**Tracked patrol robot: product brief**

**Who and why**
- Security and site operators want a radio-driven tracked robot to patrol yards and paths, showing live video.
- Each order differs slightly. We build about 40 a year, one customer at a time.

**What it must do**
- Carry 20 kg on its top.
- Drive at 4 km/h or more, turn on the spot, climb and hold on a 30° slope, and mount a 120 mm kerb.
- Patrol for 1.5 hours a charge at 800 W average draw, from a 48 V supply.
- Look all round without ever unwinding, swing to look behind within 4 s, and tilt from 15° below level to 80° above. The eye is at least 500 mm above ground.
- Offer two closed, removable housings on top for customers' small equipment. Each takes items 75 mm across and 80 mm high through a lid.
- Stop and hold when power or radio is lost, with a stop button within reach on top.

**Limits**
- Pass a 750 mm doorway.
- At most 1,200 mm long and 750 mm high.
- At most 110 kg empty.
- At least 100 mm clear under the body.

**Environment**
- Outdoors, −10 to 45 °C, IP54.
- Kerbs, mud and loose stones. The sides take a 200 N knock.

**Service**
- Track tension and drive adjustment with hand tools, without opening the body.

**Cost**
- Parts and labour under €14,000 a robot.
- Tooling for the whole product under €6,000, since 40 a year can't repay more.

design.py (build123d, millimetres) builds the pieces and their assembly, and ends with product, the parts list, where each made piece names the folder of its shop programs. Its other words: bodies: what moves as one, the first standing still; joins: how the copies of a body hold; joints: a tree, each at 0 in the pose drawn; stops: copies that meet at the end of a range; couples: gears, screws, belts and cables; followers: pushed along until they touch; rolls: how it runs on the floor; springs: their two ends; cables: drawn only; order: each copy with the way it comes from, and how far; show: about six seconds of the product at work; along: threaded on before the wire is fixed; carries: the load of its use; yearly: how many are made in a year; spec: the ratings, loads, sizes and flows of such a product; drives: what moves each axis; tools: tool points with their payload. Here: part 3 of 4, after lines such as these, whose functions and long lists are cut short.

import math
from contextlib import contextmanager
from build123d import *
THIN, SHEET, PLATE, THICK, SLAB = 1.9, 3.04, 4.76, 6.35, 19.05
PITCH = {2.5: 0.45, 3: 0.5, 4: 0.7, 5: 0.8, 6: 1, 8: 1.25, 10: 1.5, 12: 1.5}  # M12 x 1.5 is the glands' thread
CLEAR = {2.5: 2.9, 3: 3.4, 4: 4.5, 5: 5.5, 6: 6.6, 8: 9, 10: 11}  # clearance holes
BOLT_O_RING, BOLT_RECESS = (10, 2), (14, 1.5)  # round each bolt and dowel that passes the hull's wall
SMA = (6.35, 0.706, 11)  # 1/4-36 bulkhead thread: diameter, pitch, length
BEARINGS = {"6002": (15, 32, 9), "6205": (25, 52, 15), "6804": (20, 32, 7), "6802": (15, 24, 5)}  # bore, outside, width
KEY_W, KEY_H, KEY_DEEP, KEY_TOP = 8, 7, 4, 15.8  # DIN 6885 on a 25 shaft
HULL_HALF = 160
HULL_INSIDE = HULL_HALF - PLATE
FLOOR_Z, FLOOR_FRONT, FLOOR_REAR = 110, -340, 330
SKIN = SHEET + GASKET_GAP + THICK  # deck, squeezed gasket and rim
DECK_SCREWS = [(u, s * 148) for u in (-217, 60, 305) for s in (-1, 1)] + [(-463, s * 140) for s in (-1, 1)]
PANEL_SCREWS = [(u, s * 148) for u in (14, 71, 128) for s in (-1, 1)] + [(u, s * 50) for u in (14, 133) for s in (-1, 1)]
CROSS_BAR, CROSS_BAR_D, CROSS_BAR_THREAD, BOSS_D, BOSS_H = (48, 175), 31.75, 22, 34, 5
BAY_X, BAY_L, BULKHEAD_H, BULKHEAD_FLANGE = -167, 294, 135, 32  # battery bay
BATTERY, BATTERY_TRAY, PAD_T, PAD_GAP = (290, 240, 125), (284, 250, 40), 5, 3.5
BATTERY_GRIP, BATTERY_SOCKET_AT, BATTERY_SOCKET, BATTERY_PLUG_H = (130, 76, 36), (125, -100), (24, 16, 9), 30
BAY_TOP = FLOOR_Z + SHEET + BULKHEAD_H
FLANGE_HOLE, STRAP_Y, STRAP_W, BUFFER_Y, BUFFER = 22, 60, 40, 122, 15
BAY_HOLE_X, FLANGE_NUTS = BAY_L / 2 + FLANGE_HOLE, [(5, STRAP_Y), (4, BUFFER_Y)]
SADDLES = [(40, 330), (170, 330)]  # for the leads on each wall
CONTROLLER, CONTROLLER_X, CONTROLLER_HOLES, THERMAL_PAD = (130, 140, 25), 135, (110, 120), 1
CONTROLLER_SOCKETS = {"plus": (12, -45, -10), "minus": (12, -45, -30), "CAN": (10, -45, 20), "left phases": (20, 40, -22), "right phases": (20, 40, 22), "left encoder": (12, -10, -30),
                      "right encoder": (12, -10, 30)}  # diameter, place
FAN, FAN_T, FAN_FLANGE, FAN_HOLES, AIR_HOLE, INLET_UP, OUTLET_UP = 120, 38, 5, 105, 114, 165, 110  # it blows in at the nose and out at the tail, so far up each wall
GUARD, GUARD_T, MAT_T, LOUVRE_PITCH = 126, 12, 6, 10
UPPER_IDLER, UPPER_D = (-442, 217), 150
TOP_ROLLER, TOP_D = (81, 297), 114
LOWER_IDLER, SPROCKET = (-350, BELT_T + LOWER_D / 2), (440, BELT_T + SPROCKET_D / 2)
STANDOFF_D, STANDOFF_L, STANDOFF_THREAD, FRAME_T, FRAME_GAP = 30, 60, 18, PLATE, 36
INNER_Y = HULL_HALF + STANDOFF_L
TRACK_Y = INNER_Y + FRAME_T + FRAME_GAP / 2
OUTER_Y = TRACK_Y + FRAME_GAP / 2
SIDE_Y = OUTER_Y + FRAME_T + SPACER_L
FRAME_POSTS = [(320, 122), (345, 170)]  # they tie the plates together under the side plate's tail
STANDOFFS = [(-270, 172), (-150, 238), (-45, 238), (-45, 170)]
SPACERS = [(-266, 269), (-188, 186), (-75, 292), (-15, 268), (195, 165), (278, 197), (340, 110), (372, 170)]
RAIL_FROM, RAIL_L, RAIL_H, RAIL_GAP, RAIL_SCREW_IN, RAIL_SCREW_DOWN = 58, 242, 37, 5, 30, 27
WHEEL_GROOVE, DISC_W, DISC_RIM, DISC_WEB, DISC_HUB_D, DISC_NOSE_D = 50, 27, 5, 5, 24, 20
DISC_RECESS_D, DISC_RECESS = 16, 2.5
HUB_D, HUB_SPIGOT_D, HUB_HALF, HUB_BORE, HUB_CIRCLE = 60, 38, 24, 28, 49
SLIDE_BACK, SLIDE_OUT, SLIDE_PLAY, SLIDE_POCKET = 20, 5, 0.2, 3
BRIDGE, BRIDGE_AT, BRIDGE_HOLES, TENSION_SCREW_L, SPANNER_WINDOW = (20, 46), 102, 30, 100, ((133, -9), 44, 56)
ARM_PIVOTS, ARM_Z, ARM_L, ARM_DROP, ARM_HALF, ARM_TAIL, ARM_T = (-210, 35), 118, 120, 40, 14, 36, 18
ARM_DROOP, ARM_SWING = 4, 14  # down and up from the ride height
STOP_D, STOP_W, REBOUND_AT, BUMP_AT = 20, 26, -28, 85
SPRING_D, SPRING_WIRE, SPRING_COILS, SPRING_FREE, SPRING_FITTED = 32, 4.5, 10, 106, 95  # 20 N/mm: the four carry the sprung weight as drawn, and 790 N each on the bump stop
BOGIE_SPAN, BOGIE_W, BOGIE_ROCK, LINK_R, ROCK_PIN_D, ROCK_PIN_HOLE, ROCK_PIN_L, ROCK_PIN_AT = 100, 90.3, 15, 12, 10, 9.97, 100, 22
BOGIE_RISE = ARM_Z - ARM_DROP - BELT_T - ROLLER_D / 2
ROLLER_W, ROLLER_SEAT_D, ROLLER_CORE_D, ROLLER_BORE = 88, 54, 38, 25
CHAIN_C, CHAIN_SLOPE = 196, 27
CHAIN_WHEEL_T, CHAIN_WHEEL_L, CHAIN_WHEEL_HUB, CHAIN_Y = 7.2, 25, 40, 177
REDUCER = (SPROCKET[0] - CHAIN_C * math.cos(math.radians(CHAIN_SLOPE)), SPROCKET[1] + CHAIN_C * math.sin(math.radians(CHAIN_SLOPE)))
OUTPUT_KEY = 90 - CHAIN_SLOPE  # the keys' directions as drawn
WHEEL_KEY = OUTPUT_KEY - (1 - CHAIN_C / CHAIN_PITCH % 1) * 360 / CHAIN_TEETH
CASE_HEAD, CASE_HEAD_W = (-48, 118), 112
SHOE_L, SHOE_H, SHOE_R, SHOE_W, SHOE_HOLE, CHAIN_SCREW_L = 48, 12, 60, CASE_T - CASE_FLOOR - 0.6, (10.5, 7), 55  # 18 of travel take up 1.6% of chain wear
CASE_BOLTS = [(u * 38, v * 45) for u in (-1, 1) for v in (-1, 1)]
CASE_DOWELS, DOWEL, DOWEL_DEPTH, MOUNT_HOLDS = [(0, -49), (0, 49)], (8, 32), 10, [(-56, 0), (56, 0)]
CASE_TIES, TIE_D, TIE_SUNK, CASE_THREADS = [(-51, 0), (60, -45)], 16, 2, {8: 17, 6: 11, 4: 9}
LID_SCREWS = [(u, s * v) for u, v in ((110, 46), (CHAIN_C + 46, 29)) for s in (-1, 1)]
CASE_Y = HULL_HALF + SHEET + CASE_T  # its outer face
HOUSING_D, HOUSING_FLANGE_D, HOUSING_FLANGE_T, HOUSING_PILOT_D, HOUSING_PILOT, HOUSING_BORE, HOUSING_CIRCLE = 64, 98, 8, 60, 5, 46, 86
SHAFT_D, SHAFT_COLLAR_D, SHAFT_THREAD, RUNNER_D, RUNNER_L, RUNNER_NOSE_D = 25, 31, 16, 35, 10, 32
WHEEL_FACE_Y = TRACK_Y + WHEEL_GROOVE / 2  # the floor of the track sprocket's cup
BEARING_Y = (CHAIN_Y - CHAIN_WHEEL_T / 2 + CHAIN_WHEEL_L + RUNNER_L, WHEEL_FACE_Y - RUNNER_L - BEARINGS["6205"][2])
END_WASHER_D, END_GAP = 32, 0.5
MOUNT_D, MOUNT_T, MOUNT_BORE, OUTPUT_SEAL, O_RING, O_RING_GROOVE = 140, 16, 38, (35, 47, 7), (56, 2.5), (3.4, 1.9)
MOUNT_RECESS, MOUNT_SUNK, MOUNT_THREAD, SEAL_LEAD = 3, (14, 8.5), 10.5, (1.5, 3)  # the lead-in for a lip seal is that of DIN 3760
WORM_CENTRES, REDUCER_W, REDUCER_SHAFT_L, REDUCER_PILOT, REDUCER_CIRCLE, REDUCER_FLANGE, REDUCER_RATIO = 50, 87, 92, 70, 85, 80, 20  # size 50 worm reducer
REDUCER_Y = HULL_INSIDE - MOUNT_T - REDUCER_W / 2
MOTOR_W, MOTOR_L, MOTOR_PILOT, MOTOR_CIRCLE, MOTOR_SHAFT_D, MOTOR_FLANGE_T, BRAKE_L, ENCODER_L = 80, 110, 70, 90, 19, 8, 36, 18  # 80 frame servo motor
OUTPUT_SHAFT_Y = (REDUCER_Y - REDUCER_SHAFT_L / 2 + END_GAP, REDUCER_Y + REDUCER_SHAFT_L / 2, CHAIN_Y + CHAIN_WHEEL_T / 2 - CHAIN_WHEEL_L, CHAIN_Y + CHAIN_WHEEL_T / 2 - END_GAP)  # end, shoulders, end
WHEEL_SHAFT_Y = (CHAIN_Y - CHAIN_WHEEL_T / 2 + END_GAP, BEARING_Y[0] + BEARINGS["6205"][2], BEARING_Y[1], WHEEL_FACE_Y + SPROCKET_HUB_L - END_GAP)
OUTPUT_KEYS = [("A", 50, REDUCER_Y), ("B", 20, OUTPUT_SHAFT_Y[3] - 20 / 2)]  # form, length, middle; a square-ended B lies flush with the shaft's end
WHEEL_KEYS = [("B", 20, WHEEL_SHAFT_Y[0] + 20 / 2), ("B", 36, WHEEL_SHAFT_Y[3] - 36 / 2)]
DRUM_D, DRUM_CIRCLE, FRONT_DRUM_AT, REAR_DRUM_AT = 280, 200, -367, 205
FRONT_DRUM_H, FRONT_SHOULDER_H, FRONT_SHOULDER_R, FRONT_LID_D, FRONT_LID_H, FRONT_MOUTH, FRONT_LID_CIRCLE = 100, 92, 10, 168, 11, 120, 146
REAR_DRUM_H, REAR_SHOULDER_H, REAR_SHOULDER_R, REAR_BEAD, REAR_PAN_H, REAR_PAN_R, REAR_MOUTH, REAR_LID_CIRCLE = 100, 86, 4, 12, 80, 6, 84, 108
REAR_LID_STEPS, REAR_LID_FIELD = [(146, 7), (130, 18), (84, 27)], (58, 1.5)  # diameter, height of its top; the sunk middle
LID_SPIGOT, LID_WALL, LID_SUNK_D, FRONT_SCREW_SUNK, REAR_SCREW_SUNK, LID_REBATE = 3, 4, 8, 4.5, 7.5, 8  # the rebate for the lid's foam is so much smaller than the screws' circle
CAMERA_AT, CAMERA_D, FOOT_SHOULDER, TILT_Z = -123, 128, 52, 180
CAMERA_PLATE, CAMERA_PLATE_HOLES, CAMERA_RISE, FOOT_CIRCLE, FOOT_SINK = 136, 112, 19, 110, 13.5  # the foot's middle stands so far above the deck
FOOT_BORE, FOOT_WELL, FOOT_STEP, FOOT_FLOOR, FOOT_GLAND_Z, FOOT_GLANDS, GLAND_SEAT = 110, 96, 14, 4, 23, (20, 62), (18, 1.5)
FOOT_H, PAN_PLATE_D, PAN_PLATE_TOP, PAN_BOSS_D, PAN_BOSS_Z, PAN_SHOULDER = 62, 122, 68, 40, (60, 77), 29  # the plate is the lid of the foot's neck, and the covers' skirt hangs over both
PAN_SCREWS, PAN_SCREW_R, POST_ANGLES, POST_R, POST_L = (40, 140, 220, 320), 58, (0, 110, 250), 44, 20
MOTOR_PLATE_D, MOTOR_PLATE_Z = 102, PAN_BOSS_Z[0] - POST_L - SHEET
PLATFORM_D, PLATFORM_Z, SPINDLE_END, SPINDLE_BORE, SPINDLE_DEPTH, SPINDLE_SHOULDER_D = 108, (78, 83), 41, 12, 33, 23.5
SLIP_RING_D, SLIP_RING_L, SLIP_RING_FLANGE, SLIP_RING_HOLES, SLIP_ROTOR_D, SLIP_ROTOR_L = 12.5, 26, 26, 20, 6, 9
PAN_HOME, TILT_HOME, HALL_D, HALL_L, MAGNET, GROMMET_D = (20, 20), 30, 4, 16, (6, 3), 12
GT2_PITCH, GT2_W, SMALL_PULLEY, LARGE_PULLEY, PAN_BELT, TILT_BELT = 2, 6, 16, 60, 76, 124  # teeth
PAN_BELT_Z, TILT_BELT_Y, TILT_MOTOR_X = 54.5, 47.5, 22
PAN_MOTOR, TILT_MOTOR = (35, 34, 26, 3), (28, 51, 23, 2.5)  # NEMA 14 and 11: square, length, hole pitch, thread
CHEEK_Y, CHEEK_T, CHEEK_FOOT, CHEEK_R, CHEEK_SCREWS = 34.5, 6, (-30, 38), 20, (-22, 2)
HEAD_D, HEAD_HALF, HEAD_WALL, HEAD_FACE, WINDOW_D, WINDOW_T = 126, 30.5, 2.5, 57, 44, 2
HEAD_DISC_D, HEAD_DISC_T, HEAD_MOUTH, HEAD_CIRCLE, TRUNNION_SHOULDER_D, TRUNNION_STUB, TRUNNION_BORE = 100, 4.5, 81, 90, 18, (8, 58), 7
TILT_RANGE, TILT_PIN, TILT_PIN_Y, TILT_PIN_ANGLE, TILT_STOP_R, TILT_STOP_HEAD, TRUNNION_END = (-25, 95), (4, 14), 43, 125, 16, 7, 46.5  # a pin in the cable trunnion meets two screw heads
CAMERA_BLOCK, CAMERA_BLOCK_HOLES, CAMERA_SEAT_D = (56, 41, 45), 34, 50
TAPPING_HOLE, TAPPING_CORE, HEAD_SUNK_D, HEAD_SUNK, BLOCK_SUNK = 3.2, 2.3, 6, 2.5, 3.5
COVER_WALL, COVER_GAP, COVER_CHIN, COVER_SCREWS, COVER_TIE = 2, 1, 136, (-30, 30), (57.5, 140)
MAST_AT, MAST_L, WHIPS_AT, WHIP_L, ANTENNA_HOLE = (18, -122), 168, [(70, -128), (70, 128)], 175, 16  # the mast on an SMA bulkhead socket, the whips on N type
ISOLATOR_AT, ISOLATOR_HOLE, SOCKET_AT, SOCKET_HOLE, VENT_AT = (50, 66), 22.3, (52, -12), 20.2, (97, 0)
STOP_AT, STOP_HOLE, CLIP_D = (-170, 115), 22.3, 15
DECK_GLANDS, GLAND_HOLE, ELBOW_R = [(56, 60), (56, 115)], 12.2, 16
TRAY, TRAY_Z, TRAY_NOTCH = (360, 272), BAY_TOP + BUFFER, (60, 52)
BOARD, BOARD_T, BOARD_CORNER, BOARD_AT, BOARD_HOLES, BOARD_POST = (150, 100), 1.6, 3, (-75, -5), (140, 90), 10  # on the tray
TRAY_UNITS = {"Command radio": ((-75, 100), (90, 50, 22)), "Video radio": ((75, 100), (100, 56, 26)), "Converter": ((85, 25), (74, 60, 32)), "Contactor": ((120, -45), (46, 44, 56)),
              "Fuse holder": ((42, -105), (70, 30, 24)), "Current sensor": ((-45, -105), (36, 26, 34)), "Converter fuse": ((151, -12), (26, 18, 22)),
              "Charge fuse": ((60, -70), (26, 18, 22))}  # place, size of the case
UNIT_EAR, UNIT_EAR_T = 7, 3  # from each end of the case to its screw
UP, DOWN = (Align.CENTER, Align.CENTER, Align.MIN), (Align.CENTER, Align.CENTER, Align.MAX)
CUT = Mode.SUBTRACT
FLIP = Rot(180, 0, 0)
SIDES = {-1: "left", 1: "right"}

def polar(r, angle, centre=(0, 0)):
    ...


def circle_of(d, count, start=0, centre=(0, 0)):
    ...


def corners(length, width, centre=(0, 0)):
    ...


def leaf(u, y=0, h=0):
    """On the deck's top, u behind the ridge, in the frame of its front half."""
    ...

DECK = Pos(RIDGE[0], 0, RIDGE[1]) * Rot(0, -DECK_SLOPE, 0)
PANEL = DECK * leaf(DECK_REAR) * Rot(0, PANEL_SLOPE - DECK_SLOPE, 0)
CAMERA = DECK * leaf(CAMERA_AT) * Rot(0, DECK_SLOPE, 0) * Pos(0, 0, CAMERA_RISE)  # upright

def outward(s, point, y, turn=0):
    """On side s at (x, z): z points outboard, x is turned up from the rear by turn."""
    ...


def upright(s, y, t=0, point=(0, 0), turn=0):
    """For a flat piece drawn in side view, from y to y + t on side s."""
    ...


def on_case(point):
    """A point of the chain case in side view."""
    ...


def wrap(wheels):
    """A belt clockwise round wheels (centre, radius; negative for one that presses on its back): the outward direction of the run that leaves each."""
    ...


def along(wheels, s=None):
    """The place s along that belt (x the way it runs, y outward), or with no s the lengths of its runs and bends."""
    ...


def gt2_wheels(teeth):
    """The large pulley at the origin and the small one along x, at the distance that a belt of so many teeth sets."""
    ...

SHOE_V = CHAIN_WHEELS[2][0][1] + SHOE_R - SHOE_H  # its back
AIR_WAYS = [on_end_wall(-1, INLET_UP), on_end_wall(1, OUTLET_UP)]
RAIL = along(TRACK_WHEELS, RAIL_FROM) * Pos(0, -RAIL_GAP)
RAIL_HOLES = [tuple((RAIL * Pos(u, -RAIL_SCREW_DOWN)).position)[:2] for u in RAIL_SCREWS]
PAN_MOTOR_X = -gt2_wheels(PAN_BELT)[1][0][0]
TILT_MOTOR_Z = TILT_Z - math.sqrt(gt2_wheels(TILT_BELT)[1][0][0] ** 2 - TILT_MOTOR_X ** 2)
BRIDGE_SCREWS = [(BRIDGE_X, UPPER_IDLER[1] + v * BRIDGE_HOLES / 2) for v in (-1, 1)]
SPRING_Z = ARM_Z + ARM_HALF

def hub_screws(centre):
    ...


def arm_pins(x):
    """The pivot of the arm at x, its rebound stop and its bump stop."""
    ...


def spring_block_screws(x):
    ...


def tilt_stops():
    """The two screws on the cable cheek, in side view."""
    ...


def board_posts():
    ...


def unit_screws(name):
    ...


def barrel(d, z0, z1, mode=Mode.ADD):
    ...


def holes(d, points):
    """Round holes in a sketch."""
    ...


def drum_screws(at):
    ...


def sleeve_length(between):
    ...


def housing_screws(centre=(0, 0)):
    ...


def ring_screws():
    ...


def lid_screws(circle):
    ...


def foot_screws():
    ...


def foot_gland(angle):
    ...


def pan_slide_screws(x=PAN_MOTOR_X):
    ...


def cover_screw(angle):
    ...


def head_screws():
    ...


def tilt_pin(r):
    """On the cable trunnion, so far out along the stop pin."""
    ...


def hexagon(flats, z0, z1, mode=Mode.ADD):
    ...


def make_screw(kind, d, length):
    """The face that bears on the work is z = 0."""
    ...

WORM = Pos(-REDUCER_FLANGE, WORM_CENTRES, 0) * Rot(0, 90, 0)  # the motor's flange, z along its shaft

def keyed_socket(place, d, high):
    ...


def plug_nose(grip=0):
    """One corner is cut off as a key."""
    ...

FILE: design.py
def make_battery():
    length, width, deep = BATTERY_GRIP
    with BuildPart() as battery:
        Box(*BATTERY, align=UP)
        fillet(battery.edges().filter_by(Axis.Z), 8)
        with BuildSketch(Plane.XY.offset(BATTERY[2])):
            RectangleRounded(length, width, 10)
        extrude(amount=-deep, mode=CUT)
        with BuildSketch(Plane.YZ):  # the carrying handle lies across the well
            with Locations((0, BATTERY[2] - 6)):
                RectangleRounded(20, 10, 4)
        extrude(amount=length / 2, both=True)
        with Locations((*BATTERY_SOCKET_AT, BATTERY[2])):
            Box(*BATTERY_SOCKET, align=UP)  # for power and charging
        extrude(Pos(*BATTERY_SOCKET_AT, BATTERY[2]) * plug_nose(), amount=BATTERY_SOCKET[2], dir=(0, 0, 1), mode=CUT)
    return battery.part


def make_battery_plug():
    with BuildPart() as plug:
        Box(*BATTERY_SOCKET[:2], BATTERY_PLUG_H, align=UP)
        fillet(plug.edges().filter_by(Axis.Z), 3)
        extrude(plug_nose(0.04), amount=BATTERY_SOCKET[2] - 1, dir=(0, 0, -1))
    return plug.part


def make_fan():
    """It draws at z = 0 and blows toward +z. Its impeller is drawn as one with the frame."""
    with BuildPart() as fan:
        with BuildSketch(Plane.XY, Plane.XY.offset(FAN_T - FAN_FLANGE)):
            RectangleRounded(FAN, FAN, 6)
            holes(4, corners(FAN_HOLES, FAN_HOLES))
        extrude(amount=FAN_FLANGE)
        barrel(FAN - 0.4, 0, FAN_T)
        barrel(FAN - 4.4, 0, FAN_T, CUT)
        barrel(54, 0.5, FAN_T)
        with Locations((0, 0, FAN_T)), PolarLocations(0, 2, angular_range=180):
            Box(FAN - 2, 4.5, 4.5, align=DOWN)
        with Locations(*[Rot(0, 0, 72 * k) * Pos(39, 0, FAN_T / 2 - 2) * Rot(45, 0, 0) for k in range(5)]):
            Box(32, 36, 1.5)
    return fan.part


def make_filter_guard():
    """It lies on the wall at z = 0, and its louvres shed water toward +x. They unclip for the mat, but are drawn as one with the frame."""
    with BuildPart() as guard:
        with BuildSketch():
            RectangleRounded(GUARD, GUARD, 6)
        extrude(amount=GUARD_T)
        barrel(AIR_HOLE, 0, GUARD_T, CUT)
        with BuildSketch(Plane.XZ):
            with GridLocations(LOUVRE_PITCH, 1, AIR_HOLE // LOUVRE_PITCH, 1):
                Polygon((-4, MAT_T), (-2, MAT_T), (4, GUARD_T), (2, GUARD_T), align=None)
        extrude(amount=AIR_HOLE / 2 + 2, both=True)
        barrel(FAN, 0, MAT_T, CUT)
        with Locations(*corners(FAN_HOLES, FAN_HOLES)):
            barrel(CLEAR[4], 0, GUARD_T, CUT)
            barrel(9, MAT_T, GUARD_T, CUT)
    return guard.part


def make_motor_controller():
    length, width, high = CONTROLLER
    with BuildPart() as controller:
        Box(length, width, 5, align=UP)
        Box(length - 4, width - 44, high, align=UP)
        for d, x, y in CONTROLLER_SOCKETS.values():
            keyed_socket(Pos(x, y, high + 8), d, 8)
        with Locations(*corners(*CONTROLLER_HOLES)):
            barrel(CLEAR[4], 0, 5, CUT)
    return controller.part


def make_thermal_pad():
    with BuildPart() as pad:
        Box(*CONTROLLER[:2], THERMAL_PAD, align=UP)
        with Locations(*corners(*CONTROLLER_HOLES)):
            barrel(5, 0, THERMAL_PAD, CUT)
    return pad.part


def make_tray_unit(name):
    length, width, high = TRAY_UNITS[name][1]
    with BuildPart() as case:
        Box(length, width, high, align=UP)
        fillet(case.edges().filter_by(Axis.Z), 18 if name == "Contactor" else 3)
        Box(length + 4 * UNIT_EAR, 16, UNIT_EAR_T, align=UP)
        with Locations(*circle_of(length + 2 * UNIT_EAR, 2)):
            barrel(CLEAR[4], 0, UNIT_EAR_T, CUT)
        with Locations(*[(*p, high) for p in circle_of(length / 2, 2)]):
            Cylinder(4, 6, align=UP)  # terminals and sockets
    return case.part


def panel_part(steps, thread, behind, bore=0):
    """A fitting that stands on a panel at z = 0: steps of (diameter, top), and its thread through the panel."""
    with BuildPart() as part:
        barrel(thread, -behind, 0)
        for (d, top), (_, foot) in zip(steps, [(0, 0), *steps]):
            barrel(d, foot, top)
        fillet(part.edges().group_by(Axis.Z)[-1], min(steps[-1][0] / 4, (steps[-1][1] - ([(0, 0), *steps])[-2][1]) / 2))
        if bore:
            Cylinder(bore / 2, 80, mode=CUT)
    return part.part


def make_whip_antenna():
    return panel_part([(20, 3), (17, 26), (13, 60), (11, WHIP_L)], ANTENNA_HOLE, 14)


def make_mast_antenna():
    with BuildPart() as mast:
        add(panel_part([(12, 40), (7, MAST_L)], SMA[0], SMA[2]))
        with Locations((0, 0, MAST_L - 8)):
            Cone(3.5, 11, 12, align=UP)
        barrel(40, MAST_L + 4, MAST_L + 11)
    return mast.part


def switch_head(steps):
    """The contact block clips into its shank."""
    with BuildPart() as head:
        add(panel_part(steps, 22, 13))
        barrel(CLIP_D + 0.1, -13, 1, CUT)
        barrel(CLIP_D + 1.2, -2.1, 1, CUT)
    return head.part


def make_stop_button():
    return switch_head([(29.5, 11), (18, 20), (40, 39)])


def make_isolator():
    with BuildPart() as switch:
        add(switch_head([(36, 8), (26, 14)]))
        with Locations((0, 0, 8)):
            Box(9, 34, 18, align=UP)
    return switch.part


def make_contact_block():
    with BuildPart() as block:
        with Locations((0, 0, -13)):
            Box(30, 38, 34, align=DOWN)
        fillet(block.edges().filter_by(Axis.Z), 2)
        barrel(CLIP_D, -13, -2)
        with Locations((0, 0, -2)):
            Cone(CLIP_D / 2 + 0.5, CLIP_D / 2 - 0.3, 2, align=UP)
        barrel(CLIP_D - 2.4, -13, 0, CUT)
        with Locations((0, 0, -13)), PolarLocations(0, 2, angular_range=180):
            Box(CLIP_D + 2, 3, 13, align=UP, mode=CUT)
    return block.part


def make_charge_socket():
    return panel_part([(25, 3), (23, 13)], 20, 14)


def make_vent():
    return panel_part([(17, 6)], 12, 10)


def make_elbow_gland():
    """Its nose points toward -x."""
    nose = Pos(-ELBOW_R, 0, 2 + ELBOW_R) * Rot(0, -90, 0)
    with BuildPart() as gland:
        barrel(12, -8, 0)
        barrel(17, 0, 2)
        barrel(7, -8, 2, CUT)
        with BuildSketch(Plane.XY.offset(2)):
            Circle(6.5)
            Circle(3.5, mode=CUT)
        revolve(axis=Axis((-ELBOW_R, 0, 2), (0, -1, 0)), revolution_arc=90)
        with Locations(nose):
            barrel(16, 0, 14)
            barrel(7, 0, 14, CUT)
    return gland.part


def make_gland():
    with BuildPart() as gland:
        add(panel_part([(15, 5), (12.4, 8), (16, 21)], 12, 8, 7))
        hexagon(15, 0, 4)
        Cylinder(3.5, 60, mode=CUT)
    return gland.part


# ---- Where each copy goes, in the order of assembly

PLACES, BODIES, JOINS, STEPS, SCREWS = {}, {"hull": []}, [], [[]], {}
JOINTS, STOPS, COUPLES, FOLLOWERS, SPRINGS, DRIVES, WHEELS = [], [], [], [], [], [], []


def point(place, x=0, y=0, z=0):
    return [round(v, 3) for v in (place * Pos(x, y, z)).position]


def way(place, x=0, y=0, z=1):
    return [round(v, 6) for v in (place * Pos(x, y, z)).position - place.position]


def copy(piece, place, body="hull"):
    PLACES.setdefault(piece, []).append(place)
    BODIES.setdefault(body, []).append(f"{piece}-{len(PLACES[piece])}")
    return BODIES[body][-1]


def step(names, coming=None, travel=0, **more):
    STEPS[-1].append({"put": list(names), **({"from": coming, "travel": travel} if coming else {}), **more})


def fit(piece, places, travel=0, body="hull", coming=None, join=None):
    """Copies that come along their own z unless another way is given; join: (copy, kind)."""
    places = places if isinstance(places, list) else [places]
    names, lots = [copy(piece, place, body) for place in places], {}
    for name, place in zip(names, places):
        lots.setdefault(tuple(coming or way(place)), []).append(name)
        JOINS.extend([[name, *join]] if join else [])
    for direction, lot in lots.items():
        step(lot, list(direction) if travel else None, travel)
    return names if len(names) > 1 else names[0]


def screws(kind, d, length, places, body="hull"):
    """From M4 up they come with a patch of thread lock."""
    name = f"{kind} screw {d}x{length}" if kind == "Tapping" else f"{kind} screw M{d}x{length}" + " with thread lock" * (d >= 4)
    SCREWS[name] = kind, d, length
    return fit(name, places, length + 2, body)


@contextmanager
def aside(name, coming=None, travel=0, **more):
    """Built on the bench, then put in as one."""
    STEPS.append([])
    yield
    steps = STEPS.pop()
    STEPS[0].append({"group": name, "steps": steps})
    step(["@" + name], coming, travel, **more)


def hinge(name, on, place, **more):
    JOINTS.append({"name": name, "type": "hinge", "on": on, "moves": name, "at": point(place), "axis": [0, -1, 0], **more})


def bearing(size, place, seat, outer_body, inner_body, travel=30, on_shaft=False):
    """One ring is pressed into or onto its seat, the other slides."""
    rings = copy(f"Bearing {size} outer ring", place, outer_body), copy(f"Bearing {size} inner ring", place, inner_body)
    JOINS.append([rings[on_shaft], seat, "press"])
    step(rings, way(place), travel)


def keys(shaft, place, seats, body):
    for _, length, middle in seats:
        fit(f"Key 8x7x{length}", place * Pos(SHAFT_D / 2 - KEY_DEEP, 0, middle) * Rot(0, 90, 0), 10, body, join=(shaft, "press"))


def end_screw(place, body):
    fit("End washer", place, 5, body)
    screws("Button", 8, 16, place * Pos(0, 0, SHEET), body)


def clinch(d, places, sheet, kind="Clinch"):
    fit(f"{kind} nut M{d}", places, 8, join=(sheet, "press"))  # the sheet flows into the nut's undercut, which isn't drawn


def bolt_o_rings(faces):
    """Each is stuck into its recess with grease."""
    fit("Bolt O-ring", [face * Pos(0, 0, BOLT_O_RING[1] / 2 - BOLT_RECESS[1]) for face in faces], 5)


def sealed_screws(d, length, seats):
    for seat in seats:
        step([copy(f"Bonded seal M{d} ring", seat), copy(f"Bonded seal M{d} lip", seat)], way(seat), 5)
    screws("Button", d, length, [seat * Pos(0, 0, 1) for seat in seats])


def fit_hull():
    belly = fit("Belly", Pos(0, 0, FLOOR_Z))
    fit("Stud M4", [Pos(*p, FLOOR_Z) for p in corners(*CONTROLLER_HOLES, (CONTROLLER_X, 0))], 20, coming=[0, 0, -1], join=(belly, "press"))  # their flush heads aren't drawn
    sides = [fit("Hull side", upright(s, HULL_INSIDE, PLATE), 20, coming=[0, s, 0], join=(belly, "weld")) for s in SIDES]
    fit("Battery tray", Pos(BAY_X, 0, FLOOR_Z + SHEET) * Rot(0, 0, 90), 350, join=(belly, "weld"))
    walls = []
    for end, turn in (("rear", 0), ("front", 180)):
        at = Pos(BAY_X, 0, BAY_TOP) * Rot(0, 0, turn) * Pos(BAY_L / 2, 0, 0)
        with aside(f"{end} bulkhead", [0, 0, 1], 350):
            walls.append(fit("Bulkhead", at))
            for d, y in FLANGE_NUTS:
                clinch(d, [at * Pos(FLANGE_HOLE, s * y, -SHEET) * FLIP for s in SIDES], walls[-1])
    bar = fit("Cross bar", outward(-1, CROSS_BAR, 0), 2 * SIDE_Y)
    rims = [fit("Deck rim", DECK, 30, coming=[0, 0, 1]), fit("Rear rim", PANEL * Pos(0, 0, -SKIN), 30)]
    JOINS.extend([name, side, "weld"] for name in (*walls, bar, *rims) for side in sides)
    JOINS.extend([[name, belly, "weld"] for name in (*walls, *rims)] + [[*rims, "weld"]])
    floor = Pos(CONTROLLER_X, 0, FLOOR_Z + SHEET)
    fit("Thermal pad", floor, 350)
    fit("Motor controller", floor * Pos(0, 0, THERMAL_PAD), 350)
    fit("Lock nut M4", [floor * Pos(*p, THERMAL_PAD + 5) for p in corners(*CONTROLLER_HOLES)], 12)
    for s in SIDES:
        for k, p in enumerate(STANDOFFS):
            with aside(f"{SIDES[s]} standoff {k + 1}", [0, s, 0], 20):
                fit("Standoff", outward(s, p, HULL_HALF + STANDOFF_L / 2))
                bolt_o_rings([outward(s, p, HULL_HALF) * FLIP])
        names = screws("Cap", 8, 20, [outward(s, p, HULL_INSIDE) * FLIP for p in STANDOFFS])
        STEPS[-1][-1:] = [{"put": [name], "path": [[0, -s * 60, 0], [BAY_X - p[0], 0, 0], [0, 0, 350]]} for name, p in zip(names, STANDOFFS)]
    return rims

def fit_drive(s):
    """Motor, reducer and chain case of one side; gives the track sprocket's copy."""
    # Lid and bearing housing are bedded on a film of flange sealant, which isn't drawn
    rotor, output, wheel = (f"{SIDES[s]} {part}" for part in ("rotor", "output", "sprocket"))
    reducer, shaft_at = upright(s, REDUCER_Y, 0, REDUCER), outward(s, REDUCER, 0, OUTPUT_KEY)
    mount_at, motor = outward(s, REDUCER, HULL_INSIDE - MOUNT_T, -CHAIN_SLOPE), reducer * WORM
    with aside(f"{SIDES[s]} gear motor", path=[[0, -s * 45, 0], [0, 0, 58], [-75, 0, 0], [0, 0, 300]]):
        gears = [copy("Reducer housing", reducer), copy("Reducer worm", motor, rotor), copy("Reducer wheel", shaft_at * Pos(0, 0, REDUCER_Y), output)]
        step(gears)
        mount = fit("Reducer mount", mount_at, 20)
        screws("Cap", 8, 16, [outward(s, p, HULL_INSIDE - MOUNT_SUNK[1]) for p in circle_of(REDUCER_CIRCLE, 4, 45, REDUCER)])
        fit("Output seal", mount_at * Pos(0, 0, MOUNT_T - OUTPUT_SEAL[2] - 1.5), 15, join=(mount, "press"))
        fit("O-ring", mount_at * Pos(0, 0, MOUNT_T - O_RING_GROOVE[1] + O_RING[1] / 2), 5)
        bolt_o_rings([outward(s, on_case(p), HULL_INSIDE) for p in CASE_BOLTS + CASE_DOWELS + MOUNT_HOLDS])
        fit("Dowel pin 8x32", [mount_at * Pos(*p) for p in CASE_DOWELS], 20, join=(mount, "press"))
        with aside(f"{SIDES[s]} output shaft", [0, s, 0], 120):
            keys(fit("Output shaft", shaft_at, body=output), shaft_at, OUTPUT_KEYS, output)
        end_screw(shaft_at * Pos(0, 0, OUTPUT_SHAFT_Y[0] - END_GAP) * FLIP, output)
        unit = [copy("Drive motor stator", motor), copy("Drive motor rotor", motor, rotor), copy("Drive motor brake", motor), copy("Drive motor encoder", motor)]
        step(unit, [-1, 0, 0], 40)
        screws("Cap", 6, 20, [motor * Pos(*p, -MOTOR_FLANGE_T) * FLIP for p in circle_of(MOTOR_CIRCLE, 4, 45)])
    on = lambda p, y: outward(s, on_case(p), y, -CHAIN_SLOPE)
    screws("Button", 5, 14, [on(p, HULL_HALF) for p in MOUNT_HOLDS])  # with the dowels, they keep the gear motor on the wall while the chain case is off
    chain_at = upright(s, CHAIN_Y, 0, REDUCER, -CHAIN_SLOPE)
    port = lambda v, up=-1: chain_at * Pos(CHAIN_C / 2, v, 0) * Rot(-90 * up, 0, 0)
    axle_at, width = outward(s, SPROCKET, 0, WHEEL_KEY), BEARINGS["6205"][2]
    with aside(f"{SIDES[s]} chain case", [0, s, 0], 40):
        case = fit("Chain case", on((0, 0), HULL_HALF + SHEET))
        with aside(f"{SIDES[s]} wheel bearing", [0, s, 0], 40):
            housing = fit("Bearing housing", on((CHAIN_C, 0), CASE_Y))
            shaft = fit("Wheel shaft", axle_at, 120, wheel)
            bearing("6205", axle_at * Pos(0, 0, BEARING_Y[0] + width) * FLIP, shaft, "hull", wheel, 60, True)
            bearing("6205", axle_at * Pos(0, 0, BEARING_Y[1]), shaft, "hull", wheel, 70, True)
            fit("Seal runner", [axle_at * Pos(0, 0, BEARING_Y[0]) * FLIP, axle_at * Pos(0, 0, BEARING_Y[1] + width)], 50, wheel)
            fit("Wheel seal", axle_at * Pos(0, 0, WHEEL_FACE_Y - 1) * FLIP, 50, coming=[0, s, 0], join=(housing, "press"))
            keys(shaft, axle_at, WHEEL_KEYS, wheel)
        screws("Cap", 6, 16, [on(p, CASE_Y + HOUSING_FLANGE_T) for p in housing_screws((CHAIN_C, 0))])
        driven = fit("Chain sprocket", axle_at * Pos(0, 0, CHAIN_Y), 45, wheel, [0, -s, 0])
        end_screw(axle_at * Pos(0, 0, WHEEL_SHAFT_Y[0] - END_GAP) * FLIP, wheel)
        driver = fit("Chain sprocket", shaft_at * Pos(0, 0, CHAIN_Y) * FLIP, 45, output)
        fit("Chain shoe", chain_at * Pos(CHAIN_C / 2, SHOE_V, 0), 35, coming=[0, -s, 0])
        fit("Chain screw", port(SHOE_V + SHOE_HOLE[1] - CHAIN_SCREW_L), 35)
        chain = copy("Chain", chain_at)
        step([chain], in_place="threaded")  # closed by its connecting link with the shoe drawn back, and packed with grease
        lid = fit("Chain lid", on((0, 0), HULL_HALF), 20, coming=[0, -s, 0])
        screws("Button", 4, 10, [on(p, HULL_HALF) * FLIP for p in LID_SCREWS])
        fit("Inspection plug", on((CHAIN_C, 0), HULL_HALF) * FLIP, 10, join=(lid, "snap"))
    screws("Cap", 8, 60, [on(p, CASE_Y) for p in CASE_BOLTS])  # the case has gone onto the dowels, its sprocket steered onto the key through the cap's opening
    end_screw(shaft_at * Pos(0, 0, OUTPUT_SHAFT_Y[3] + END_GAP), output)
    fit("Tension nut", port(-CASE_HEAD_W / 2), 25)  # the chain is set from under the robot, with nothing taken off
    screws("Set", 10, 10, port(CASE_HEAD_W / 2, 1))
    fit("Sealing cap", on((0, 0), CASE_Y - 7), 10, join=(case, "press"))
    fit("Case tie", [on(p, CASE_Y - TIE_SUNK) for p in CASE_TIES], 10)
    with aside(f"{SIDES[s]} track sprocket", [0, s, 0], 110):
        sprocket = fit("Track sprocket", axle_at * Pos(0, 0, WHEEL_FACE_Y), body=wheel)
        ring_at = axle_at * Pos(0, 0, WHEEL_FACE_Y - WHEEL_GROOVE) * FLIP
        fit("Sprocket ring", ring_at, 10, wheel)
        screws("Button", 5, 16, [ring_at * Pos(*p, THICK) for p in ring_screws()], wheel)
    end_screw(axle_at * Pos(0, 0, WHEEL_SHAFT_Y[3] + END_GAP), wheel)
    hinge(wheel, "hull", outward(s, SPROCKET, TRACK_Y))
    hinge(output, "hull", reducer)
    hinge(rotor, "hull", motor, axis=[1, 0, 0])
    COUPLES.extend([{"follows": output, "drive": wheel, "between": [driver, driven], "belt": chain}, {"follows": rotor, "drive": output, "ratio": REDUCER_RATIO, "between": gears[1:], "unit": True}])
    DRIVES.append({"joint": wheel, "by": unit[:2], "rated": 32, "peak": 60, "speed": 900, "brake": True})
    WHEELS.append([wheel, sprocket])
    return sprocket


def fit_bogie(s, x, name):
    """A trailing arm with its two links and two rollers; gives the arm's copy."""
    arm_body, bogie, pivot, out = f"{name} arm", f"{name} bogie", (x + ARM_L, ARM_Z - ARM_DROP), [0, s, 0]
    both = lambda p, z: [outward(s, p, TRACK_Y) * turn * Pos(0, 0, z) for turn in (Pos(), FLIP)]
    axles = [(pivot[0] + u * BOGIE_SPAN / 2, pivot[1] - BOGIE_RISE) for u in (-1, 1)]
    outer, inner = zip(*[both(p, BOGIE_W / 2 + THICK) for p in (pivot, *axles)])
    sleeves = both(pivot, BOGIE_W / 2 - sleeve_length(BOGIE_W))
    with aside(bogie, out, 110):
        link = fit("Bogie link", upright(s, TRACK_Y - BOGIE_W / 2 - THICK, THICK, pivot), body=bogie)
        for piece, p, head in zip(("Bogie pin", "Roller axle", "Roller axle"), (pivot, *axles), inner):
            fit(piece, outward(s, p, TRACK_Y), 10, bogie)
            screws("Button", 6, 16, head, bogie)  # driven while the bare pin is gripped, and locked for good, so that the outer screw is the one that undoes
        fit("Bogie sleeve", sleeves[1], 95, bogie, out)
        with aside(arm_body, out, 110):
            arm = fit("Suspension arm", upright(s, TRACK_Y - ARM_T / 2, ARM_T, (x, ARM_Z)), body=arm_body)
            fit("Flanged bush", both((x, ARM_Z), ARM_T / 2) + both(pivot, ARM_T / 2), 12, arm_body, join=(arm, "press"))
            stop = fit("Rocking stop pin", outward(s, (pivot[0], pivot[1] - ROCK_PIN_AT), TRACK_Y - ROCK_PIN_L / 2), 70, arm_body, join=(arm, "press"))
        fit("Bogie sleeve", sleeves[0], 40, bogie)
        for k, axle in enumerate(axles):
            roller_body, shims = f"{name} roller {k + 1}", both(axle, ROLLER_W / 2)
            fit("Shim ring 15x21x1", shims[1], 95, bogie, out)
            with aside(roller_body, out, 100):
                roller = fit("Road roller", outward(s, axle, TRACK_Y), body=roller_body)
                tyres = fit("Roller tyre", both(axle, WHEEL_GROOVE / 2), 25, roller_body, join=(roller, "overmould"))
                for place in both(axle, ROLLER_W / 2 - BEARINGS["6002"][2]):
                    bearing("6002", place, roller, roller_body, bogie, 12)
            fit("Shim ring 15x21x1", shims[0], 5, bogie)
            hinge(roller_body, bogie, outward(s, axle, TRACK_Y))
        fit("Bogie link", upright(s, TRACK_Y + BOGIE_W / 2, THICK, pivot), 15, bogie, out)
        screws("Button", 6, 16, list(outer), bogie)
    hinge(bogie, arm_body, outward(s, pivot, TRACK_Y), range=[-BOGIE_ROCK, BOGIE_ROCK], after={arm_body: ARM_SWING}, holds_by="load")  # it rocks at any lift, as the belt gives way
    STOPS.extend({"joint": bogie, "at": end * BOGIE_ROCK, "between": [link, stop]} for end in (-1, 1))
    return arm


def fit_track(s, sprocket):
    side, out = SIDES[s], [0, s, 0]
    slide, screw = f"{side} tension slide", f"{side} tension screw"
    middle = lambda p, turn=0: outward(s, p, TRACK_Y, turn)
    inner = lambda points: [outward(s, p, INNER_Y) * FLIP for p in points]
    outer = lambda points: [outward(s, p, OUTER_Y + FRAME_T) for p in points]
    idlers = [("upper idler", UPPER_IDLER, slide, 95), ("lower idler", LOWER_IDLER, "hull", 125), ("top roller", TOP_ROLLER, "hull", 105)]  # with the angle of a hole as drawn
    ends = BRIDGE_SCREWS + FRAME_POSTS + [p for x in ARM_PIVOTS for p in arm_pins(x) + spring_block_screws(x)]
    hub_holes = hub_screws(LOWER_IDLER) + hub_screws(TOP_ROLLER)

    def fit_disc(idler, facing):
        name, centre, _, angle = idler
        face = outward(facing, centre, facing * s * TRACK_Y, angle)
        disc = fit(f"{name.capitalize()} disc", face, 30, f"{side} {name}")
        screws("Button", 6, 20, face * Pos(0, 0, WHEEL_GROOVE / 2 + DISC_W - DISC_RECESS), f"{side} {name}")
        return disc

    def fit_pins(points):
        """Each is screwed to the inner plate while it can be gripped, and locked there for good."""
        names = []
        for p in points:
            names.append(fit("Frame pin", middle(p), 20))
            screws("Button", 6, 16, inner([p]))
        return names

    with aside(f"{side} track frame", out, 130):
        plate = fit("Inner frame", upright(s, INNER_Y, FRAME_T))
        for name, centre, carrier, _ in idlers:
            body = f"{side} {name}"
            with aside(body, out, 40):
                housing = fit("Tension hub", middle(centre), body=slide) if carrier == slide else fit("Idler hub", middle(centre, 60 * (s > 0)))
                axle = fit("Idler axle", middle(centre), 80, body)
                for turn in (Pos(), FLIP):
                    bearing("6002", middle(centre) * turn * Pos(0, 0, HUB_HALF - BEARINGS["6002"][2]), axle, carrier, body, 35, True)
            hinge(body, carrier, middle(centre))
            if carrier == slide:
                tension_hub = housing
        screws("Button", 5, 14, inner(hub_holes))
        line = Pos(UPPER_IDLER[0], s * TRACK_Y, UPPER_IDLER[1]) * Rot(0, 90, 0)  # along the tension screw
        with aside(screw, [1, 0, 0], 20):
            bridge = fit("Tension bridge", line * Pos(0, 0, BRIDGE_AT))
            with aside(f"{screw} and nut", [1, 0, 0], TENSION_SCREW_L):
                pusher = fit("Tension screw", line * Pos(0, 0, HUB_D / 2 - SLIDE_POCKET + TENSION_SCREW_L), body=screw)
                nut = fit("Tension nut", line * Pos(0, 0, BRIDGE_AT + BRIDGE[0] / 2), TENSION_SCREW_L, f"{side} tension nut", [-1, 0, 0])
        screws("Button", 6, 16, inner(BRIDGE_SCREWS))
        fit_pins(FRAME_POSTS)
        for x, end in zip(ARM_PIVOTS, ("front", "rear")):
            arm_body = f"{side} {end} arm"
            pins = fit_pins(arm_pins(x))
            rubbers = [fit("Stop rubber", middle(p) * Pos(0, 0, -STOP_W / 2), 40, join=(post, "glue")) for p, post in zip(arm_pins(x)[1:], pins[1:])]
            fit("Arm sleeve", outward(s, (x, ARM_Z), INNER_Y + FRAME_T), 40)
            arm = fit_bogie(s, x, f"{side} {end}")
            fit("Arm sleeve", outward(s, (x, ARM_Z), OUTER_Y) * FLIP, 20, coming=out)
            seat = Pos(x + ARM_L, s * TRACK_Y, SPRING_Z)
            spring = fit("Spring", seat, 20)
            fit("Spring block", seat * Pos(0, 0, SPRING_FITTED) * FLIP, 20, coming=[0, 0, 1])  # with the arm hanging on its rebound stop the spring pushes back with 50 N
            screws("Button", 6, 16, inner(spring_block_screws(x)))
            hinge(arm_body, "hull", middle((x, ARM_Z)), range=[-ARM_DROOP, ARM_SWING], holds_by="load")
            STOPS.extend({"joint": arm_body, "at": at, "between": [arm, rubber]} for at, rubber in zip((-ARM_DROOP, ARM_SWING), rubbers))
            SPRINGS.append({"copy": spring, "from": [arm_body, point(seat)], "to": ["hull", point(seat, z=SPRING_FITTED)]})
        with aside(f"{side} outer frame", out, 40):
            cover = fit("Outer frame", upright(s, OUTER_Y, FRAME_T))
            clinch(6, [outward(s, p, OUTER_Y) * FLIP for p in RAIL_HOLES], cover)
            fit("Plate spacer", outer(SPACERS), 5)
            screws("Button", 6, 14, [outward(s, p, OUTER_Y) * FLIP for p in SPACERS])
        screws("Button", 5, 14, outer(hub_holes))
        screws("Button", 6, 16, outer(ends))
        discs = [fit_disc(idler, -s) for idler in idlers]
    screws("Cap", 8, 20, [outward(s, p, INNER_Y + FRAME_T) for p in STANDOFFS])
    screws("Cap", 8, 40, [outward(s, on_case(p), INNER_Y + FRAME_T) for p in CASE_TIES])
    belt = copy("Track belt", upright(s, TRACK_Y))
    step([belt], in_place="wound")  # it is endless: hooked over the sprocket, then pushed on from the side with the tension slide drawn back
    for idler in idlers:
        fit_disc(idler, s)
    fit("Slide rail", upright(s, OUTER_Y + FRAME_T, SLAB) * RAIL * (Pos(RAIL_L, 0, SLAB) * Rot(0, 180, 0) if s < 0 else Pos()), 20, coming=out)
    fit("Large washer", [outward(s, p, OUTER_Y + FRAME_T + SLAB) for p in RAIL_HOLES], 5)
    screws("Button", 6, 30, [outward(s, p, OUTER_Y + FRAME_T + SLAB + 1.6) for p in RAIL_HOLES])
    fit("Side plate", upright(s, SIDE_Y, PLATE), 20, coming=out)
    screws("Button", 6, 14, [outward(s, p, SIDE_Y + PLATE) for p in SPACERS])
    fit("Boss", outward(s, CROSS_BAR, SIDE_Y + PLATE), 10)
    screws("Button", 10, 25, outward(s, CROSS_BAR, SIDE_Y + PLATE + BOSS_H))
    turns = 360 / PITCH[10]  # degrees a millimetre
    # The screw's range is that of the slide; backed off further it leaves the hub and comes out of the bridge
    JOINTS.extend([{"name": slide, "type": "slide", "on": "hull", "moves": slide, "at": point(line), "axis": [1, 0, 0], "range": [-SLIDE_OUT, SLIDE_BACK]},
                   {"name": f"{side} tension nut", "type": "screw", "on": screw, "moves": f"{side} tension nut", "at": point(line), "axis": [1, 0, 0], "pitch": PITCH[10], "range": [0, 10 * turns]},
                   {"name": screw, "type": "screw", "on": "hull", "moves": screw, "at": point(line), "axis": [1, 0, 0], "pitch": PITCH[10], "range": [-SLIDE_OUT * turns, SLIDE_BACK * turns],
                    "after": {f"{side} tension nut": 10 * turns}, "holds_by": [nut, bridge]}])
    FOLLOWERS.append({"joint": slide, "between": [tension_hub, pusher], "pushed": True})  # the belt's pull keeps the hub on the screw's tip
    STOPS.extend({"joint": slide, "at": at, "between": [tension_hub, plate]} for at in (-SLIDE_OUT, SLIDE_BACK))
    COUPLES.extend({"follows": f"{side} {name}", "drive": f"{side} sprocket", "between": [disc, sprocket], "belt": belt} for (name, *_), disc in zip(idlers, discs))


def panel_fitting(piece, place, nut, wall=SHEET):
    # Each comes with its own sealing ring, which is drawn as part of its collar
    name = fit(piece, place, 20)
    fit(nut, place * Pos(0, 0, -wall) * FLIP, 15)
    return name


def fit_cooling():
    """Filtered air passes battery, electronics and drives in turn: 70 m3/h and the hull's skin take 350 W away at 10 K over ambient."""
    for end, wall in zip(("inlet", "outlet"), AIR_WAYS):
        inside = wall * Pos(0, 0, -SHEET) * FLIP
        with aside(f"air {end}", way(wall), 20):
            fit("Filter guard", wall)
            fit("Filter mat", wall, 10, coming=way(inside))
        if end == "inlet":
            fit("Fan", inside, 250, coming=[0, 0, 1])
        screws("Button", 4, 16, [wall * Pos(*p, MAT_T) for p in corners(FAN_HOLES, FAN_HOLES)])
        if end == "outlet":
            fit("Lock nut M4", [inside * Pos(*p) for p in corners(FAN_HOLES, FAN_HOLES)], 10)


def fit_electrics(rim):
    floor = Pos(BAY_X, 0, FLOOR_Z + 2 * SHEET)
    fit("Battery pad", [floor * Pos(0, s * 98, 0) for s in SIDES], 350, join=("Battery tray-1", "glue"))
    battery = fit("Battery", floor * Pos(0, 0, PAD_GAP), 350)
    top = Pos(BAY_X, 0, BAY_TOP)
    for s in SIDES:
        with aside(f"{SIDES[s]} strap", [0, 0, 1], 250):
            strap = fit("Battery strap", top * Pos(0, s * STRAP_Y, 0))
            fit("Battery pad", top * Pos(0, s * STRAP_Y, 0) * FLIP, 10, join=(strap, "glue"))
    screws("Cap", 5, 10, [top * Pos(*p, SHEET) for p in corners(2 * BAY_HOLE_X, 2 * STRAP_Y)])
    fit("Rubber buffer", [top * Pos(*p) for p in corners(2 * BAY_HOLE_X, 2 * BUFFER_Y)], 15)
    with aside("electronics", [0, 0, 1], 250):
        tray = fit("Electronics tray", TRAY_TOP * Pos(0, 0, -SHEET))
        clinch(4, [TRAY_TOP * Pos(*p, -SHEET) * FLIP for name in TRAY_UNITS for p in unit_screws(name)], tray)
        posts = [TRAY_TOP * Pos(*p) for p in board_posts()]
        fit("Board standoff", posts, 10)
        fit("Control board", TRAY_TOP * Pos(*BOARD_AT, BOARD_POST), 10)
        screws("Button", 3, 6, [post * Pos(0, 0, BOARD_POST + BOARD_T) for post in posts])
        for name, (at, _) in TRAY_UNITS.items():
            fit(name, TRAY_TOP * Pos(*at), 10)
        screws("Button", 4, 8, [TRAY_TOP * Pos(*p, UNIT_EAR_T) for name in TRAY_UNITS for p in unit_screws(name)])
    fit("Lock nut M4", [TRAY_TOP * Pos(*p) for p in corners(2 * BAY_HOLE_X, 2 * BUFFER_Y)], 10)
    fit("Battery plug", BATTERY_PLUG, 15, join=(battery, "press"))  # the last to go in and the first to come out; its contacts grip
    for s in SIDES:
        names = fit("Cable saddle", [outward(s, p, HULL_INSIDE) * FLIP for p in SADDLES], join=(f"Hull side-{1 + (s > 0)}", "glue"))
        STEPS[-1][-1] = {"put": names, "path": [[0, -s * 30, 0], [0, 0, 150]]}
    fit("Rear gasket", PANEL * Pos(0, 0, THICK - SKIN), 10, join=(rim, "glue"))
    fit("Gasket spacer", [PANEL * Pos(*p, THICK - SKIN) for p in PANEL_SCREWS], 5)
    with aside("rear panel", way(PANEL), 70):
        fit("Rear panel", PANEL * Pos(0, 0, -SHEET))
        for piece, at, nut in (("Mast antenna", MAST_AT, "SMA nut"), *[("Whip antenna", at, "Panel nut M16") for at in WHIPS_AT], ("Charge socket", SOCKET_AT, "Panel nut M20"), ("Vent", VENT_AT, "Panel nut M12")):
            panel_fitting(piece, PANEL * Pos(*at), nut)
        switch = panel_fitting("Isolator", PANEL * Pos(*ISOLATOR_AT), "Panel nut M22")
        fit("Isolator contacts", PANEL * Pos(*ISOLATOR_AT), 15, coming=way(PANEL, z=-1), join=(switch, "snap"))
    sealed_screws(5, 12, [PANEL * Pos(*p) for p in PANEL_SCREWS])


def fit_drums():
    front, rear = DECK * leaf(FRONT_DRUM_AT), DECK * leaf(REAR_DRUM_AT)
    with aside("front drum", way(front), 20):
        at = front * Pos(0, 0, FRONT_DRUM_H - THIN) * FLIP
        shell = fit("Front drum shell", at)
        clinch(4, [at * Pos(*p) for p in lid_screws(FRONT_LID_CIRCLE)], shell, "Blind clinch")
        with aside("front drum floor", way(at), 20):
            floor = fit("Front drum floor", front)
            clinch(6, [front * Pos(*p, THIN) for p in drum_screws(0)], floor, "Blind clinch")
        JOINS.append([floor, shell, "weld"])
        fit("Front lid gasket", front * Pos(0, 0, FRONT_DRUM_H), 10, join=(shell, "glue"))
        fit("Front drum lid", front * Pos(0, 0, FRONT_DRUM_H), 10)
        screws("Cap", 4, 12, [front * Pos(*p, FRONT_DRUM_H + FRONT_LID_H - FRONT_SCREW_SUNK) for p in lid_screws(FRONT_LID_CIRCLE)])
    with aside("rear drum", way(rear), 20):
        pan = fit("Rear drum pan", rear * Pos(0, 0, THIN))
        clinch(6, [rear * Pos(*p, THIN) for p in drum_screws(0)], pan, "Blind clinch")
        with aside("rear drum cover", way(rear), 20):
            at = rear * Pos(0, 0, REAR_DRUM_H - THIN) * FLIP
            cover = fit("Rear drum cover", at)
            clinch(4, [at * Pos(*p) for p in lid_screws(REAR_LID_CIRCLE)], cover, "Blind clinch")
        JOINS.append([cover, pan, "weld"])
        fit("Rear lid gasket", rear * Pos(0, 0, REAR_DRUM_H), 10, join=(cover, "glue"))
        fit("Rear drum lid", rear * Pos(0, 0, REAR_DRUM_H), 10)
        screws("Cap", 4, 16, [rear * Pos(*p, REAR_DRUM_H + REAR_LID_STEPS[1][1] - REAR_SCREW_SUNK) for p in lid_screws(REAR_LID_CIRCLE)])
    sealed_screws(6, 12, [DECK * leaf(*p, -SHEET) * FLIP for at in (FRONT_DRUM_AT, REAR_DRUM_AT) for p in drum_screws(at)])


def pulley(piece, place, body, coming):
    _, bore, hub_d, hub_l, thread = PULLEYS[piece]
    name = fit(piece, place, 25, body, coming)
    screws("Set", thread, thread, place * Pos(bore / 2 + thread, 0, 4.5 + hub_l / 2) * Rot(0, 90, 0), body)
    return name


def pulley_places(belt_at, teeth):
    """The large and the small pulley of a GT2 belt, each turned so that its grooves take the teeth."""
    wheels = gt2_wheels(teeth)
    (run, *_), leaving = along(wheels), wrap(wheels)[0]
    small = leaving - math.degrees(-run % GT2_PITCH / wheels[1][1])
    return belt_at * Rot(0, 0, leaving), belt_at * Pos(*wheels[1][0]) * Rot(0, 0, small)


def fit_camera():
    # Both trunnions and the covers' lap are bedded on non-setting sealant, and the spindle's bore is potted round its leads; neither is drawn
    up, down = way(CAMERA), way(CAMERA, z=-1)
    axis = {s: CAMERA * Pos(0, 0, TILT_Z) * Rot(-90 * s, 0, 0) for s in SIDES}  # z outward along the tilt axis
    side_view = CAMERA * Rot(90, 0, 0)
    tilt_belt_at = axis[-1] * Pos(0, 0, TILT_BELT_Y) * Rot(0, 0, math.degrees(math.atan2(TILT_MOTOR_Z - TILT_Z, TILT_MOTOR_X)))
    pan_belt_at = CAMERA * Pos(0, 0, PAN_BELT_Z) * Rot(0, 0, 180)
    tilt_large, tilt_small = pulley_places(tilt_belt_at, TILT_BELT)
    pan_large, pan_small = pulley_places(pan_belt_at, PAN_BELT)
    with aside("camera", up, 20):
        shell = fit("Head shell", axis[-1], body="tilt")
        fit("Window", axis[-1] * Rot(0, -90, 0) * Pos(0, 0, HEAD_FACE - WINDOW_T), 10, "tilt", join=(shell, "glue"))
        with aside("camera block", way(axis[-1]), 60):
            fit("Drive trunnion", axis[-1], body="tilt")
            block = fit("Camera block", axis[-1], 10, "tilt", way(axis[1]))
            screws("Cap", 3, 10, [axis[-1] * Pos(*p, HEAD_HALF - BLOCK_SUNK) for p in circle_of(CAMERA_BLOCK_HOLES, 2)], "tilt")
        disc = fit("Cable trunnion", axis[1], 10, "tilt")
        fit("Home magnet", axis[1] * Pos(0, TILT_HOME, HEAD_HALF - MAGNET[1]), 10, "tilt", join=(disc, "glue"))
        fit("Cable bush", axis[1] * Pos(0, 0, TRUNNION_END), 15, "tilt", join=(disc, "glue"))
        screws("Tapping", 2.9, 9.5, [axis[s] * Pos(*p, HEAD_HALF - HEAD_SUNK) for s in SIDES for p in head_screws()], "tilt")
        for s in SIDES:
            fit("Trunnion seal", axis[s] * Pos(0, 0, CHEEK_Y) * FLIP, 30, "pan", way(axis[s]))  # the covers' halves close round it
        with aside("drive cheek", way(axis[-1]), 30):
            cheek_ = fit("Drive cheek", side_view * Pos(0, 0, CHEEK_Y), body="pan")
            bearing("6802", axis[-1] * Pos(0, 0, CHEEK_Y + BEARINGS["6802"][2]) * FLIP, cheek_, "pan", "tilt", 10)
            motor = side_view * Pos(TILT_MOTOR_X, TILT_MOTOR_Z, CHEEK_Y)
            with aside("tilt motor", way(axis[1]), 25):
                tilt_motor = [copy("Tilt motor", motor, "pan"), copy("Tilt motor rotor", motor, "tilt rotor")]
                step(tilt_motor)
                tilt_pinion = pulley("Motor pulley", tilt_small * FLIP, "tilt rotor", way(motor))
            screws("Cap", 2.5, 8, [motor * Pos(*p, CHEEK_T) for p in corners(TILT_MOTOR[2], TILT_MOTOR[2])], "pan")
        with aside("cable cheek", way(axis[1]), 20):
            cheek_ = fit("Cable cheek", side_view * Pos(0, 0, -CHEEK_Y - CHEEK_T), body="pan")
            bearing("6802", axis[1] * Pos(0, 0, CHEEK_Y + BEARINGS["6802"][2]) * FLIP, cheek_, "pan", "tilt", 10)
            fit("Home sensor", axis[1] * Pos(0, TILT_HOME, CHEEK_Y), 20, "pan", join=(cheek_, "glue"))  # it reads its magnet through the covers' wall
            stops = screws("Cap", 4, 6, [side_view * Pos(*p, -CHEEK_Y - CHEEK_T) * FLIP for p in tilt_stops()], "pan")
        stop_pin = fit("Dowel pin 4x14", axis[1] * tilt_pin(TRUNNION_BORE / 2), 10, "tilt", join=(disc, "press"))
        spindle = fit("Pan spindle", CAMERA, 10, "pan", down)
        fit("Home magnet", CAMERA * Pos(*PAN_HOME, PLATFORM_Z[0]), 10, "pan", down, (spindle, "glue"))
        screws("Cap", 3, 10, [CAMERA * Pos(x, s * (CHEEK_Y + CHEEK_T / 2), PLATFORM_Z[0]) * FLIP for x in CHEEK_SCREWS for s in SIDES], "pan")
        tilt_wheel = pulley("Tilt pulley", tilt_large, "tilt", way(axis[-1]))
        tilt_belt = copy("Tilt belt", tilt_belt_at, "pan")
        step([tilt_belt], in_place="wound")  # it is endless, and is turned on over the pulleys' flanges
        with aside("pan bearing", down, 40):
            plate, width = fit("Pan plate", CAMERA), BEARINGS["6804"][2]
            bearing("6804", CAMERA * Pos(0, 0, PAN_BOSS_Z[1] - width), plate, "hull", "pan", 10)
            bearing("6804", CAMERA * Pos(0, 0, PAN_BOSS_Z[0] + width) * FLIP, plate, "hull", "pan", 10)
            fit("Home sensor", CAMERA * Pos(*PAN_HOME, PLATFORM_Z[0] - 1) * FLIP, 20, join=(plate, "glue"))
        fit("Shim ring 20x23x1", CAMERA * Pos(0, 0, PAN_BOSS_Z[0]) * FLIP, 20, "pan")
        pan_wheel = pulley("Pan pulley", pan_large * FLIP, "pan", down)
        posts = [CAMERA * Pos(*polar(POST_R, a), PAN_BOSS_Z[0]) * FLIP for a in POST_ANGLES]
        fit("Motor standoff", posts, 10)
        pan_belt = copy("Pan belt", pan_belt_at)
        step([pan_belt], in_place="wound")  # it is endless: hung on the large pulley, and on the small one while the motor stands back in its slots
        with aside("pan drive", down, 25):
            under = CAMERA * Pos(0, 0, MOTOR_PLATE_Z)
            motor_plate = fit("Pan motor plate", under)
            fit("Grommet", under * Pos(*PAN_HOME, SHEET), 8, join=(motor_plate, "snap"))
            with aside("pan motor", up, 45):
                fit("Pan motor slide", under * Pos(0, 0, SHEET))
                motor = under * Pos(PAN_MOTOR_X, 0, SHEET)
                pan_motor = [copy("Pan motor", motor), copy("Pan motor rotor", motor, "pan rotor")]
                step(pan_motor, down, 25)
                screws("Button", 3, 6, [motor * Pos(*p, SHEET) for p in corners(PAN_MOTOR[2], PAN_MOTOR[2])])
                pan_pinion = pulley("Motor pulley", pan_small * FLIP, "pan rotor", up)
            step([copy("Slip ring", under), copy("Slip ring rotor", under, "pan")], down, 15)
            JOINS.append(["Slip ring rotor-1", spindle, "glue"])  # soft silicone
            screws("Cap", 2.5, 4, [under * Pos(*p, -1.5) * FLIP for p in circle_of(SLIP_RING_HOLES, 2, 90)])
        screws("Button", 3, 8, [post * Pos(0, 0, POST_L + SHEET) for post in posts])
        screws("Button", 3, 6, [under * Pos(*p) * FLIP for p in pan_slide_screws()])  # while the motor is drawn out to tighten the belt
        fit("Camera foot", CAMERA, 80, coming=down)
        screws("Cap", 3, 12, [CAMERA * Pos(*polar(PAN_SCREW_R, a), PAN_PLATE_TOP) for a in PAN_SCREWS])
        fit("Cable gland", [CAMERA * foot_gland(a) for a in FOOT_GLANDS], 12)
        for piece, half in (("Front cover", 180), ("Rear cover", 0)):
            fit(piece, CAMERA, 70, "pan", way(CAMERA * Rot(0, 0, half), 1, 0, 0))
            screws("Button", 3, 10, [CAMERA * cover_screw(a + half) * Pos(0, 0, 4.2) for a in COVER_SCREWS], "pan")
        screws("Tapping", 2.9, 9.5, [CAMERA * Pos(3, s * COVER_TIE[0], COVER_TIE[1]) * Rot(0, 90, 0) for s in SIDES], "pan")
        fit("Camera plate", CAMERA, 10, coming=down)
        screws("Countersunk", 6, 14, [CAMERA * Pos(*p, -THICK) * FLIP for p in foot_screws()])
    screws("Button", 6, 16, [DECK * leaf(*p, THICK) for p in corners(CAMERA_PLATE_HOLES, CAMERA_PLATE_HOLES, (CAMERA_AT, 0))])
    hinge("pan", "hull", CAMERA * Pos(0, 0, FOOT_H), axis=up)
    hinge("pan rotor", "hull", pan_small, axis=up)
    hinge("tilt", "pan", axis[1], axis=[0, 1, 0], range=list(TILT_RANGE))  # the controller keeps 5 degrees short of each stop
    STOPS.extend({"joint": "tilt", "at": at, "between": [stop_pin, head]} for at, head in zip(TILT_RANGE, stops))
    hinge("tilt rotor", "pan", tilt_small, axis=[0, 1, 0])
    COUPLES.extend([{"follows": "pan rotor", "drive": "pan", "between": [pan_pinion, pan_wheel], "belt": pan_belt}, {"follows": "tilt rotor", "drive": "tilt", "between": [tilt_pinion, tilt_wheel], "belt": tilt_belt}])
    DRIVES.extend([{"joint": "pan", "by": pan_motor, "rated": 0.5, "peak": 0.65, "speed": 60}, {"joint": "tilt", "by": tilt_motor, "rated": 0.3, "peak": 0.43, "speed": 40}])

def fit_deck(rim):
    fit("Deck gasket", DECK, 20, coming=[0, 0, 1], join=(rim, "glue"))
    fit("Gasket spacer", [DECK * leaf(*p, THICK - SKIN) for p in DECK_SCREWS], 5)
    with aside("deck", [0, 0, 1], 80):
        deck = fit("Deck", DECK)
        clinch(6, [DECK * leaf(*p, -SHEET) * FLIP for p in corners(CAMERA_PLATE_HOLES, CAMERA_PLATE_HOLES, (CAMERA_AT, 0))], deck, "Blind clinch")
        button = panel_fitting("Stop button", DECK * leaf(*STOP_AT), "Panel nut M22")
        fit("Stop button contacts", DECK * leaf(*STOP_AT), 15, coming=way(DECK, z=-1), join=(button, "snap"))
        for at in DECK_GLANDS:
            panel_fitting("Elbow gland", DECK * leaf(*at), "Panel nut M12")
        fit_drums()
        fit_camera()
    sealed_screws(5, 12, [DECK * leaf(*p) for p in DECK_SCREWS])


PULLEYS = {"Motor pulley": (SMALL_PULLEY, 5, 13, 6, 3), "Tilt pulley": (LARGE_PULLEY, 8, 20, 7, 4), "Pan pulley": (LARGE_PULLEY, 20, 30, 7, 4)}  # teeth, bore, hub, its length, set screw
TRAY_TOP = Pos(BAY_X, 0, TRAY_Z + SHEET)
BATTERY_PLUG = Pos(BAY_X, 0, FLOOR_Z + 2 * SHEET + PAD_GAP) * Pos(*BATTERY_SOCKET_AT, BATTERY[2] + BATTERY_SOCKET[2])
deck_rim, rear_rim = fit_hull()
fit_cooling()
for hand, track_sprocket in [(s, fit_drive(s)) for s in SIDES]:
    fit_track(hand, track_sprocket)
fit_electrics(rear_rim)
fit_deck(deck_rim)


def copies(piece, shape):
    return [place * shape for place in PLACES[piece]]


def screw_copies(name):
    return copies(name, make_screw(*SCREWS[name]))
